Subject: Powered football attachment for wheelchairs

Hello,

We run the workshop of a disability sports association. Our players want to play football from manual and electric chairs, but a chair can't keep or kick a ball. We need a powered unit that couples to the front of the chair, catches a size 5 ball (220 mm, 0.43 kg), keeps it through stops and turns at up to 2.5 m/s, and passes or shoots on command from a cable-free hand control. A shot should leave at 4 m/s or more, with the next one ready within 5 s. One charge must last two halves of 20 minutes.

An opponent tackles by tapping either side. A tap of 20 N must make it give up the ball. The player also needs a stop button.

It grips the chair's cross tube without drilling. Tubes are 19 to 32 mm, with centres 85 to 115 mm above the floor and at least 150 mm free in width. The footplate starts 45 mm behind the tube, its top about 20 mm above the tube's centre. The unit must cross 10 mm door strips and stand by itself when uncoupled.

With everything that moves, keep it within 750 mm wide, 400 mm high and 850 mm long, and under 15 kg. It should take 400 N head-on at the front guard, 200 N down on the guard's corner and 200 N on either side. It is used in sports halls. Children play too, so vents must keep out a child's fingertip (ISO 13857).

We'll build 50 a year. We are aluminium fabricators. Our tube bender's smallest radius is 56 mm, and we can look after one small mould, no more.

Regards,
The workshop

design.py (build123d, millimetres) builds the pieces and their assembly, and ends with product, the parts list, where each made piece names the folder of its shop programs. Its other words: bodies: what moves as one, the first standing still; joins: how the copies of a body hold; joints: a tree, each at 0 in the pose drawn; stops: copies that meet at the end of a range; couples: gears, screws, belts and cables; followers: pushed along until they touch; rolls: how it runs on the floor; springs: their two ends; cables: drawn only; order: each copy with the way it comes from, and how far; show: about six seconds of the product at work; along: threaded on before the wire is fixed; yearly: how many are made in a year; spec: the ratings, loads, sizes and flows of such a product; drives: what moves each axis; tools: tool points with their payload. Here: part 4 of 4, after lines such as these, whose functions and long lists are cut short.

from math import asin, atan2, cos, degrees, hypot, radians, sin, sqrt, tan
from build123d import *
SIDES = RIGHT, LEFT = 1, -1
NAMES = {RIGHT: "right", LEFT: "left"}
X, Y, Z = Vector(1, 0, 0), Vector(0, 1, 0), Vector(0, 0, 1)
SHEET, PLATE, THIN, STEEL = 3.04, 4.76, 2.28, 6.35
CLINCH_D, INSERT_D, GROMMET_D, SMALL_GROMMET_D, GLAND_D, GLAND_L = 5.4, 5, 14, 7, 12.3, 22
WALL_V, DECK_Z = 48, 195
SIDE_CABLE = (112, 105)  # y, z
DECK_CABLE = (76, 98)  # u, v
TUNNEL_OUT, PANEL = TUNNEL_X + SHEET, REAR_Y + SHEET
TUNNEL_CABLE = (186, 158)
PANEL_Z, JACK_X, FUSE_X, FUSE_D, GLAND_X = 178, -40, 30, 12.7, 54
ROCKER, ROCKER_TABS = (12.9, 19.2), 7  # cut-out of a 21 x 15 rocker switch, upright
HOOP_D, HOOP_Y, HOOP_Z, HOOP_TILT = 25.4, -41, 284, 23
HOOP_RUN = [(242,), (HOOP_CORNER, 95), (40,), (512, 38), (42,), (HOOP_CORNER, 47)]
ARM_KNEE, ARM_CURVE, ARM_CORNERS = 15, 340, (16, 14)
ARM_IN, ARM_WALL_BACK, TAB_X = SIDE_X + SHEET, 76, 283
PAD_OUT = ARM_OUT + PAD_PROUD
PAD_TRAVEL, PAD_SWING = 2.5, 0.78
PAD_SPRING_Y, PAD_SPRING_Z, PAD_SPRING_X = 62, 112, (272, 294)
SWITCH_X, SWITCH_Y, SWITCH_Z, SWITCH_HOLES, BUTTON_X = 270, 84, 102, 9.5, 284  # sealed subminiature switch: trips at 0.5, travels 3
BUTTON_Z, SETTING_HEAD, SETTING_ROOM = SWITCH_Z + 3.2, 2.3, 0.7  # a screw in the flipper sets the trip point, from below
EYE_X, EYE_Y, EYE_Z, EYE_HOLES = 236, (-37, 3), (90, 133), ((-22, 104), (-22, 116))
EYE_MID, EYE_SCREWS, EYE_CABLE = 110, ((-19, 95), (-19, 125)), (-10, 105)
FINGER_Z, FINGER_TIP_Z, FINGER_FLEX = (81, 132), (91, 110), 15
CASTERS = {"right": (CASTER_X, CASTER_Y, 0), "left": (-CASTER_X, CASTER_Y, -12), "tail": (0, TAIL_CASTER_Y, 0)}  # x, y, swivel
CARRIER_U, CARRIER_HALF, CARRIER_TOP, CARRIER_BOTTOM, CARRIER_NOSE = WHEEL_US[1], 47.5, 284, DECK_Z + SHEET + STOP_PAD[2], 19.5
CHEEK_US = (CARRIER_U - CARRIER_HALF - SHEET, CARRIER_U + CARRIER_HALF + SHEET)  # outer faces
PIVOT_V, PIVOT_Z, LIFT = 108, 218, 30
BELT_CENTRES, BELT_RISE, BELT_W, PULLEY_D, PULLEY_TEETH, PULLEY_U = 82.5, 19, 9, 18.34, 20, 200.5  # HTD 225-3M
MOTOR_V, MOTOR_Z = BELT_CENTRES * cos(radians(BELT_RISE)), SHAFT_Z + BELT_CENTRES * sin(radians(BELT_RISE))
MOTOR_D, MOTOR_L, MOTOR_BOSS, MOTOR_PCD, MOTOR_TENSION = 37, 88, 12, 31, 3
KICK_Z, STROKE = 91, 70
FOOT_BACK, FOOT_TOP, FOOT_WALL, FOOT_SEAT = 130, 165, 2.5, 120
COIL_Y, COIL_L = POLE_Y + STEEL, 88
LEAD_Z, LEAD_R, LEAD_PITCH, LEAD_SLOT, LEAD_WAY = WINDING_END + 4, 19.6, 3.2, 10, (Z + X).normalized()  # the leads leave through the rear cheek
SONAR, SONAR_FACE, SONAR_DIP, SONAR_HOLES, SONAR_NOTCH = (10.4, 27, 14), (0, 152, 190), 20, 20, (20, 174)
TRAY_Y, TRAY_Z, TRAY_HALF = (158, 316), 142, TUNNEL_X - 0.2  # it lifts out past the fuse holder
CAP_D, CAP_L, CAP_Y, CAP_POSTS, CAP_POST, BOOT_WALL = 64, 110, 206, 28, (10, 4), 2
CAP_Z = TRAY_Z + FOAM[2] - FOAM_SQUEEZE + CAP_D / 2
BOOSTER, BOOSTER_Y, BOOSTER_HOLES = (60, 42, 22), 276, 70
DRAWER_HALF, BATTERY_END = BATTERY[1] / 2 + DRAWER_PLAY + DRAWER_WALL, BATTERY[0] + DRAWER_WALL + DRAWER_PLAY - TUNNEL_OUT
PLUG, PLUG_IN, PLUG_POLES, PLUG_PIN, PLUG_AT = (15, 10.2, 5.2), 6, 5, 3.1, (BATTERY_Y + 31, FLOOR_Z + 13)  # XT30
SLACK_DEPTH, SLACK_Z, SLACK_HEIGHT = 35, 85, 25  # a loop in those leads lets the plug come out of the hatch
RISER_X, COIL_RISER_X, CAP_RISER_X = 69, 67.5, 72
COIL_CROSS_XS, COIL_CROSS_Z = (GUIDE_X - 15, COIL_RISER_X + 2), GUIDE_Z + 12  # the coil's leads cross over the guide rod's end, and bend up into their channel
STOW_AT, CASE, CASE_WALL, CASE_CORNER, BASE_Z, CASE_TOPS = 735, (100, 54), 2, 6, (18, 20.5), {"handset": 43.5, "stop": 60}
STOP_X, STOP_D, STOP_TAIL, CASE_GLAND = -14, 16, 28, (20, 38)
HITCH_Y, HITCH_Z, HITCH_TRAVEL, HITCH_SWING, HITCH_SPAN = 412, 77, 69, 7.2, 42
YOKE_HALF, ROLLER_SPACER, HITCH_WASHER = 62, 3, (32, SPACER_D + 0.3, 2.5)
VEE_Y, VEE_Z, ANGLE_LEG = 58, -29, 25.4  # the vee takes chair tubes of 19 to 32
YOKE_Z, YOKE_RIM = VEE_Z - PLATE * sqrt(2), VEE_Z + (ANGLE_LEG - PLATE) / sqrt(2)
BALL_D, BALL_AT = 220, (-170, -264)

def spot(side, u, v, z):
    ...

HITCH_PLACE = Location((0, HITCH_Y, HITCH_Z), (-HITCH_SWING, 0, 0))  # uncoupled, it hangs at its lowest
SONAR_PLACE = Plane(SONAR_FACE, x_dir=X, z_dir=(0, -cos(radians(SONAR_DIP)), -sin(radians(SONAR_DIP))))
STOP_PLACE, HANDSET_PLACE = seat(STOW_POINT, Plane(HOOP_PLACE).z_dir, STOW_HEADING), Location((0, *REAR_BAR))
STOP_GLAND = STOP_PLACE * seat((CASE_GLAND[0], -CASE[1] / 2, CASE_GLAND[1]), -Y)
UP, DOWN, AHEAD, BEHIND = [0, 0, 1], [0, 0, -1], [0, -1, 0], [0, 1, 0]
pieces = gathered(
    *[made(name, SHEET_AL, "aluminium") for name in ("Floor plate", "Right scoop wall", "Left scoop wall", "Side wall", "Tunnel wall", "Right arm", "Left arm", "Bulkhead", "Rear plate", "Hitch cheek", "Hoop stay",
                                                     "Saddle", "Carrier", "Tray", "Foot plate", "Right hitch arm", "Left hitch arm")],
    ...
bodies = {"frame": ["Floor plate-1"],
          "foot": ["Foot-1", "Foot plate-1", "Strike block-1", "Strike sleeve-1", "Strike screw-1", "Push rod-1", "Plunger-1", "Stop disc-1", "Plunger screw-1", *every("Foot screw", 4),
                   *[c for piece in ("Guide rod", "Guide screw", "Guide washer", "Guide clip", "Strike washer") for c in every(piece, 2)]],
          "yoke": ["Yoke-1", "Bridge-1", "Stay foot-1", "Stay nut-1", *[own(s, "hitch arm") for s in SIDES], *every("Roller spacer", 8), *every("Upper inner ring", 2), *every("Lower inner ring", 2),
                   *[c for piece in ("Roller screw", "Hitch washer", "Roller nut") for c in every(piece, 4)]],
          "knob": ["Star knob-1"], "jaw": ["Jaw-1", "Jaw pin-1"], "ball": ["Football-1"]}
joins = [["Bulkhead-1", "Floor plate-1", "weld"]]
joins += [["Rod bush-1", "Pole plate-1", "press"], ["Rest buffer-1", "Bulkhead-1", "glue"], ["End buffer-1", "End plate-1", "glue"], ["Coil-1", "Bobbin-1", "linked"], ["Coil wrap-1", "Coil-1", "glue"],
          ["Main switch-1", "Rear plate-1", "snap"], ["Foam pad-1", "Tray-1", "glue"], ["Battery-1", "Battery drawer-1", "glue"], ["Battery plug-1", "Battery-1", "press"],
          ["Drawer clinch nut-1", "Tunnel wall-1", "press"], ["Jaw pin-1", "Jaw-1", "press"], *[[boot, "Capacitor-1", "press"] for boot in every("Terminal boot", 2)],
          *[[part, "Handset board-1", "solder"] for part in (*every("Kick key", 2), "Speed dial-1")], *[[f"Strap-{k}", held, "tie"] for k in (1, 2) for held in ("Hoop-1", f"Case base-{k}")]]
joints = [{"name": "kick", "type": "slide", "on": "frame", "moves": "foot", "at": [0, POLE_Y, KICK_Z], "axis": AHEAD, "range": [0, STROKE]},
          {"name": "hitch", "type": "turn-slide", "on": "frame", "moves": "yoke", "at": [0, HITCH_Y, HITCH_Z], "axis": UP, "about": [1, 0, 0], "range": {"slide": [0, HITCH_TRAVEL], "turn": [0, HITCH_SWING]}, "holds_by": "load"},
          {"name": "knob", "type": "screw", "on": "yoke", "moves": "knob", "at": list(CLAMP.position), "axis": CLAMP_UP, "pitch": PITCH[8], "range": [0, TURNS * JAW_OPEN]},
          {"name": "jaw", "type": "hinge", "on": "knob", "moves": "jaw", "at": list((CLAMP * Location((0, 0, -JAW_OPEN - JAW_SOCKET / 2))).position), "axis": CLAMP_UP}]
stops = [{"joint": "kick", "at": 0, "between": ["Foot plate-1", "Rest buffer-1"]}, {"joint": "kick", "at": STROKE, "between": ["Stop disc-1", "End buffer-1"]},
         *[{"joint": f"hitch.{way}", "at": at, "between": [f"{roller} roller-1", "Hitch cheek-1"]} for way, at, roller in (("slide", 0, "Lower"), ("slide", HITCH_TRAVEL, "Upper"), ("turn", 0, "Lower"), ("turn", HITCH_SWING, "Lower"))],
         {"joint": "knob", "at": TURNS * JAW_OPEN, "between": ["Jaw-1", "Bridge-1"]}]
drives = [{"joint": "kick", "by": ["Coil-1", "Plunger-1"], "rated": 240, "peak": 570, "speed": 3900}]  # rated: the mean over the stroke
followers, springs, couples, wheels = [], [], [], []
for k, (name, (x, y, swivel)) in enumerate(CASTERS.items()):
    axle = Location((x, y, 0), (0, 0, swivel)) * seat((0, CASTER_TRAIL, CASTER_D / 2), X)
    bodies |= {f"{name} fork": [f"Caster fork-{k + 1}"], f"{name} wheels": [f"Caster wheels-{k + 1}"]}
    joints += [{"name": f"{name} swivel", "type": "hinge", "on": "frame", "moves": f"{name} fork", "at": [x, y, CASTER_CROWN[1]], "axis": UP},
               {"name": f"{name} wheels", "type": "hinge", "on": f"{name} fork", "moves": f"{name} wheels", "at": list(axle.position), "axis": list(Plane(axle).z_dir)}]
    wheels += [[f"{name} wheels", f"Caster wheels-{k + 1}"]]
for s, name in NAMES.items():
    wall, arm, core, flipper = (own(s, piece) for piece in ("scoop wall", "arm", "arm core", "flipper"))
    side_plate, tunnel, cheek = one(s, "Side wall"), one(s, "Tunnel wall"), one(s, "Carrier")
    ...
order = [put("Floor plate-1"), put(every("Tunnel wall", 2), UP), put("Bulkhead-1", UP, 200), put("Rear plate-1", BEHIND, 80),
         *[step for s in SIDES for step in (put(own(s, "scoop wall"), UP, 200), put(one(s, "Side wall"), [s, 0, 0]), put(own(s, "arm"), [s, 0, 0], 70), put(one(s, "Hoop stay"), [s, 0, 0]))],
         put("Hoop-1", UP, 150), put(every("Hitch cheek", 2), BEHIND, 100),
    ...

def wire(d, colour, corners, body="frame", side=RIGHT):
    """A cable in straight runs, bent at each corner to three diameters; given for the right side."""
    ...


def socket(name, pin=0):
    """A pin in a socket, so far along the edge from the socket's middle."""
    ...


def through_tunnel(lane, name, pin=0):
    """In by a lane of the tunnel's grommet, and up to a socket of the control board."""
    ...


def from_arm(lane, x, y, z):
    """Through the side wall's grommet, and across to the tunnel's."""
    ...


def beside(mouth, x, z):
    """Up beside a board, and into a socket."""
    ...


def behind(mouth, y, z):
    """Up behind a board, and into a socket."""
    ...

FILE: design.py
def from_battery(pole):
    """Out of the plug, and up the tunnel's wall through the loop of slack."""
    y, half = PLUG_AT[0] - pole * PLUG_POLES / 2, (SLACK_HEIGHT + pole * PLUG_POLES) / 2
    loop = [(CAP_RISER_X, y - depth, SLACK_Z + way * half) for depth, way in ((0, -1), (SLACK_DEPTH, -1), (SLACK_DEPTH, 1), (0, 1))]
    return [(BATTERY_END, y, PLUG_AT[1]), (CAP_RISER_X, y, PLUG_AT[1]), *loop]


# Rails
#   24 V (19 to 25), 8.5 A at the most: battery, plug, fuse of 10 A, main switch, kicker board.
#   Drives, 24 V: through the kicker board's relay, whose contacts are forcibly guided; to the booster and the gate supply, and by the link (six single wires of 0.75 mm2) to the motor bridges.
#   Logic, 24 V: fuse of 1 A on the kicker board; to the stop loop, and by the link to the ultrasonic sensor and the converter for 5 V, 0.5 A (controller, radio, range sensors).
#   Charging, 2 A: insulated socket, blocking diode and fuse of 3 A on the kicker board, main switch at off, battery; so the socket is never live, and nothing can kick while it charges.
#   250 V, 93 A at the peak of a pulse of 25 ms: booster, capacitor, transistor (gate at +20 and -5 V), coil. It floats: booster, gate supply, optocouplers and relay part it from the 24 V. No rail touches the frame.
# Loads and inputs
#   Roller motors, 2.9 A peak each: a bridge on the control board; two cores of 0.75 mm2 through the deck's and the tunnel's grommets, with a loop at the pivot.
#   Tackle switches (two cores) and range sensors (four in a sheath): controller inputs; through the arm core and the side wall's and the tunnel's grommets.
#   Ultrasonic sensor (three in a sheath): an analogue input, over the control board's front edge. It sees the ball come, tells when it is seated and so allows the kick; the range sensors tell left from right.
#   Handset: a coin cell; it sends pass, shoot and speed by radio.
#   Stop: the button's opening contact and the controller's arming output lie in series with the relay's coil, by a lead of two cores.
#   When the relay drops, motors, booster and gate are dead, and its second contact bleeds the capacitor; the booster can never feed the bleeder.
POLES = ((1, "red"), (-1, "black"))
LINK = ("red", "black", "orange", "grey", "grey", "grey")  # drives, ground, logic, kick, sense, arm
BOOSTER_Z, ROW_Y, (plus_y, minus_y) = TRAY_Z + BOOSTER[2] - 6, PANEL - 11, (PLUG_AT[0] - way * PLUG_POLES / 2 for way in SIDES)
stop_end, stop_bend = ((STOP_GLAND * Location((0, 0, z))).position for z in (-9, GLAND_L + 20))
cables = [wire(3, "red", [*from_battery(1), (CAP_RISER_X, plus_y, PANEL_Z), (FUSE_X + 3, plus_y, PANEL_Z)]),
          wire(3, "red", [(FUSE_X - 5, PANEL - 15, PANEL_Z), (2.4, PANEL - 15, PANEL_Z)]),
          wire(3, "red", [(-2.4, PANEL - 15, PANEL_Z + ROCKER_TABS), *behind(socket("battery", -2.5), ROW_Y, PANEL_Z + ROCKER_TABS)]),
          wire(3, "black", [*from_battery(-1), (CAP_RISER_X, minus_y, TRAY_Z + 8), *behind(socket("battery", 2.5), ROW_Y + 4, TRAY_Z + 8)]),
          wire(1.6, "red", [(-2.4, PANEL - 15, PANEL_Z - ROCKER_TABS), *behind(socket("charger", 3.96), PANEL - 17, PANEL_Z - ROCKER_TABS)]),
          wire(1.6, "red", [(JACK_X, PANEL - 13, PANEL_Z), (JACK_X, PANEL - 18.5, PANEL_Z), *behind(socket("charger"), PANEL - 18.5, PANEL_Z)[1:]]),
          wire(1.6, "black", [(JACK_X - 3.25, ROW_Y, PANEL_Z), (JACK_X - 10, ROW_Y, PANEL_Z), *behind(socket("charger", -3.96), PANEL - 15, PANEL_Z)[1:]]),
          wire(5, "black", [stop_end, stop_bend, (stop_bend.X, stop_bend.Y, PANEL_Z), *[(GLAND_X + x, PANEL + y, PANEL_Z) for x, y in ((50, 41), (0, 41), (0, -9))]]),  # a coiled lead that draws out to 1.5 m
          wire(2.5, "black", [SONAR_PLACE.from_local_coords((0, SONAR[1] / 2, -SONAR[2] / 2)), (socket("sonar")[0], SONAR_FACE[1] - 6, socket("sonar")[2]), socket("sonar")])]
for k, colour in enumerate(LINK):
    ends = [socket(name, 3.96 * (2.5 - k)) for name in ("to kicker", "to control")]
    cables += [wire(1.8, colour, [ends[0], *[(2 * (k % 2) - RISER_X, *end[1:]) for end in ends], ends[1]])]
for pole, colour in POLES:
    post_z, plug = CAP_Z + pole * CAP_POSTS / 2, socket("capacitor", -3.6 * pole)
    cables += [wire(3, colour, [(CAP_L / 2 + CAP_POST[1], CAP_Y, post_z), (CAP_RISER_X, CAP_Y, post_z), *beside(plug, CAP_RISER_X, CAP_Z - 8 + 6 * pole)])]
    (lead, outlet), plug = (Vector(0, COIL_Y + LEAD_Z, KICK_Z) + LEAD_WAY * r + Y.cross(LEAD_WAY) * pole * LEAD_PITCH / 2 for r in (LEAD_R + 1, 46)), socket("coil", -3.6 * pole)
    cables += [wire(3, colour, [lead, outlet, (outlet.X, plug[1], outlet.Z), *[(x, plug[1], COIL_CROSS_Z) for x in COIL_CROSS_XS], *beside(plug, COIL_RISER_X, CAP_Z)])]
    plug = socket("to booster", 2 * pole)
    cables += [wire(2, colour, [(-BOOSTER[0] / 2, plug[1], BOOSTER_Z), *beside(plug, -RISER_X, BOOSTER_Z)])]
    plug = socket("from booster", 3.96 * pole)
    cables += [wire(2, {1: "orange", -1: "blue"}[pole], [(plug[0], BOOSTER_Y + BOOSTER[1] / 2, BOOSTER_Z), *behind(plug, PANEL - 18.5, BOOSTER_Z)])]
    x, z = GLAND_X + pole, PANEL_Z + 16 + pole  # the stop lead's cores, at the robot and in the button's case
    cables += [wire(1.3, colour, [(x, PANEL - 9, PANEL_Z), (x, PANEL - 14, PANEL_Z), (x, PANEL - 14, z), (x - 14, PANEL - 6, z), *behind(socket("stop", -1.25 * pole), PANEL - 6, z)]),
               wire(1.3, colour, [(STOP_PLACE * Location(at)).position for at in ((CASE_GLAND[0] + pole, 9 - CASE[1] / 2, CASE_GLAND[1]), (CASE_GLAND[0] + pole, 3.3 * pole, CASE_GLAND[1]),
                                                                                 *[(x, 3.3 * pole, CASE_TOPS["stop"] - STOP_TAIL - 3) for x in (STOP_X + 14, STOP_X + 1.4)])])]
for s, name in NAMES.items():
    cables += [wire(2, "grey", [(EYE_X + 6.5, *EYE_CABLE), (ARM_IN + 5, *EYE_CABLE), *from_arm(-0.4, ARM_IN + 5, SIDE_CABLE[0], SIDE_CABLE[1] - 2.5), *through_tunnel(-0.4, "range")], side=s)]
    for pole, colour in POLES:
        lane, x, y, z = -3 + 0.75 * pole, ARM_IN + 5 + pole, SWITCH_Y + 7.5 * pole, BUTTON_Z + 0.8
        cables += [wire(1.3, colour, [(SWITCH_X - 3.5, y, z), (x, y, z), *from_arm(lane, x, SIDE_CABLE[0] + pole, z + 1), *through_tunnel(lane, "tackle", 1.25 * pole)], side=s)]
        lane, deck = 2.65 + 0.95 * pole, spot(RIGHT, DECK_CABLE[0] + pole, DECK_CABLE[1], DECK_Z + 6)
        tag = (MOTOR_V + 3.3 * pole * cos(radians(BELT_RISE)), MOTOR_Z + 3.3 * pole * sin(radians(BELT_RISE)))
        tail = wire(1.8, colour, [spot(RIGHT, u, *tag) for u in (CARRIER_U + CARRIER_HALF - MOTOR_L - 4, CHEEK_US[0] - 6)], f"{name} carrier", s)
        run = wire(1.8, colour, [deck, (*deck[:2], TUNNEL_CABLE[1]), (deck[0], TUNNEL_CABLE[0] + lane, TUNNEL_CABLE[1]), *through_tunnel(lane, "motor", 2 * pole)], side=s)
        cables += [run | {"through": tail["through"] + run["through"]}]

BALL_SEAT_Y, BALL_RISE, BALL_LIFT = 10, 19.3, 26.8
BALL_IN, BALL_TURN = BALL_AT[1] - BALL_SEAT_Y, 2 * degrees(atan2(BALL_RISE, -BALL_AT[0]))
joints += [{"name": "ball", "type": "turn-slide", "on": "frame", "moves": "ball", "at": [*BALL_AT, BALL_D / 2 - BALL_AT[0] / sin(radians(BALL_TURN))], "axis": AHEAD,
            "range": {"slide": [BALL_IN, 300], "turn": [0, BALL_TURN]}, "after": {"ball.turn": BALL_TURN, "right lift": LIFT, "left lift": LIFT}, "loose": True}]


def both(joint, value):
    return {f"{name} {joint}": value for name in NAMES.values()}


show = [{"move": {"roll": 150, "hitch.turn": HITCH_SWING, "hitch.slide": 30, "left finger": -10, "ball.slide": -130, "ball.turn": 10, **both("motor", 720), "left swivel": -CASTERS["left"][2]}, "seconds": 1.2, "steady": True},
        {"move": {"roll": 250, "left finger": 0, "ball.slide": BALL_IN, "ball.turn": BALL_TURN, **both("motor", 1200), **both("lift", BALL_LIFT)}, "seconds": 0.8, "steady": True},
        {"move": {"roll": 400, "hitch.slide": 40, **both("motor", 1920)}, "seconds": 1.2, "steady": True},
        {"move": {"kick": STROKE, "ball.slide": -100, **both("lift", 0)}, "seconds": 0.4, "steady": True},
        {"move": {"ball.slide": 250, "ball.turn": 7}, "seconds": 0.7, "steady": True},
        {"move": {"kick": 0, **both("flipper.slide", PAD_TRAVEL), **both("finger", FINGER_FLEX)}, "seconds": 0.9},
        {"move": {**both("flipper.slide", 0), **both("finger", 0)}, "seconds": 0.8}]

product = {
    "name": "Wheelchair football attachment", "yearly": 50,
    "pieces": pieces, "bodies": bodies, "joins": joins, "joints": joints, "stops": stops, "followers": followers, "couples": couples, "springs": springs, "drives": drives, "cables": cables, "order": order,
    "tools": [{"on": "Foot-1", "at": [0, FOOT_SEAT, KICK_Z], "payload_kg": 0.43}],
    "rolls": {"along": AHEAD, "wheels": wheels}, "show": show,
    "spec": {"grams": 12000, "volts": 24,
             "loads": [{"on": "Hoop-1", "newtons": 400, "way": BEHIND, "at": [0, HOOP_Y - HOOP_D / 2, HOOP_Z]},
                       {"on": "Hoop-1", "newtons": 200, "way": DOWN, "at": [HOOP_RUN[0][0], HOOP_Y, HOOP_Z + HOOP_D / 2]},
                       {"on": "Yoke-1", "newtons": 200, "way": [1, 0, 0], "at": list((HITCH_PLACE * Location((-YOKE_HALF, VEE_Y, YOKE_Z + PLATE))).position)},
                       {"on": "Right flipper-1", "newtons": 200, "way": [-1, 0, 0], "at": [PAD_OUT, ARM_KNEE, PAD_SPRING_Z]}]},
}
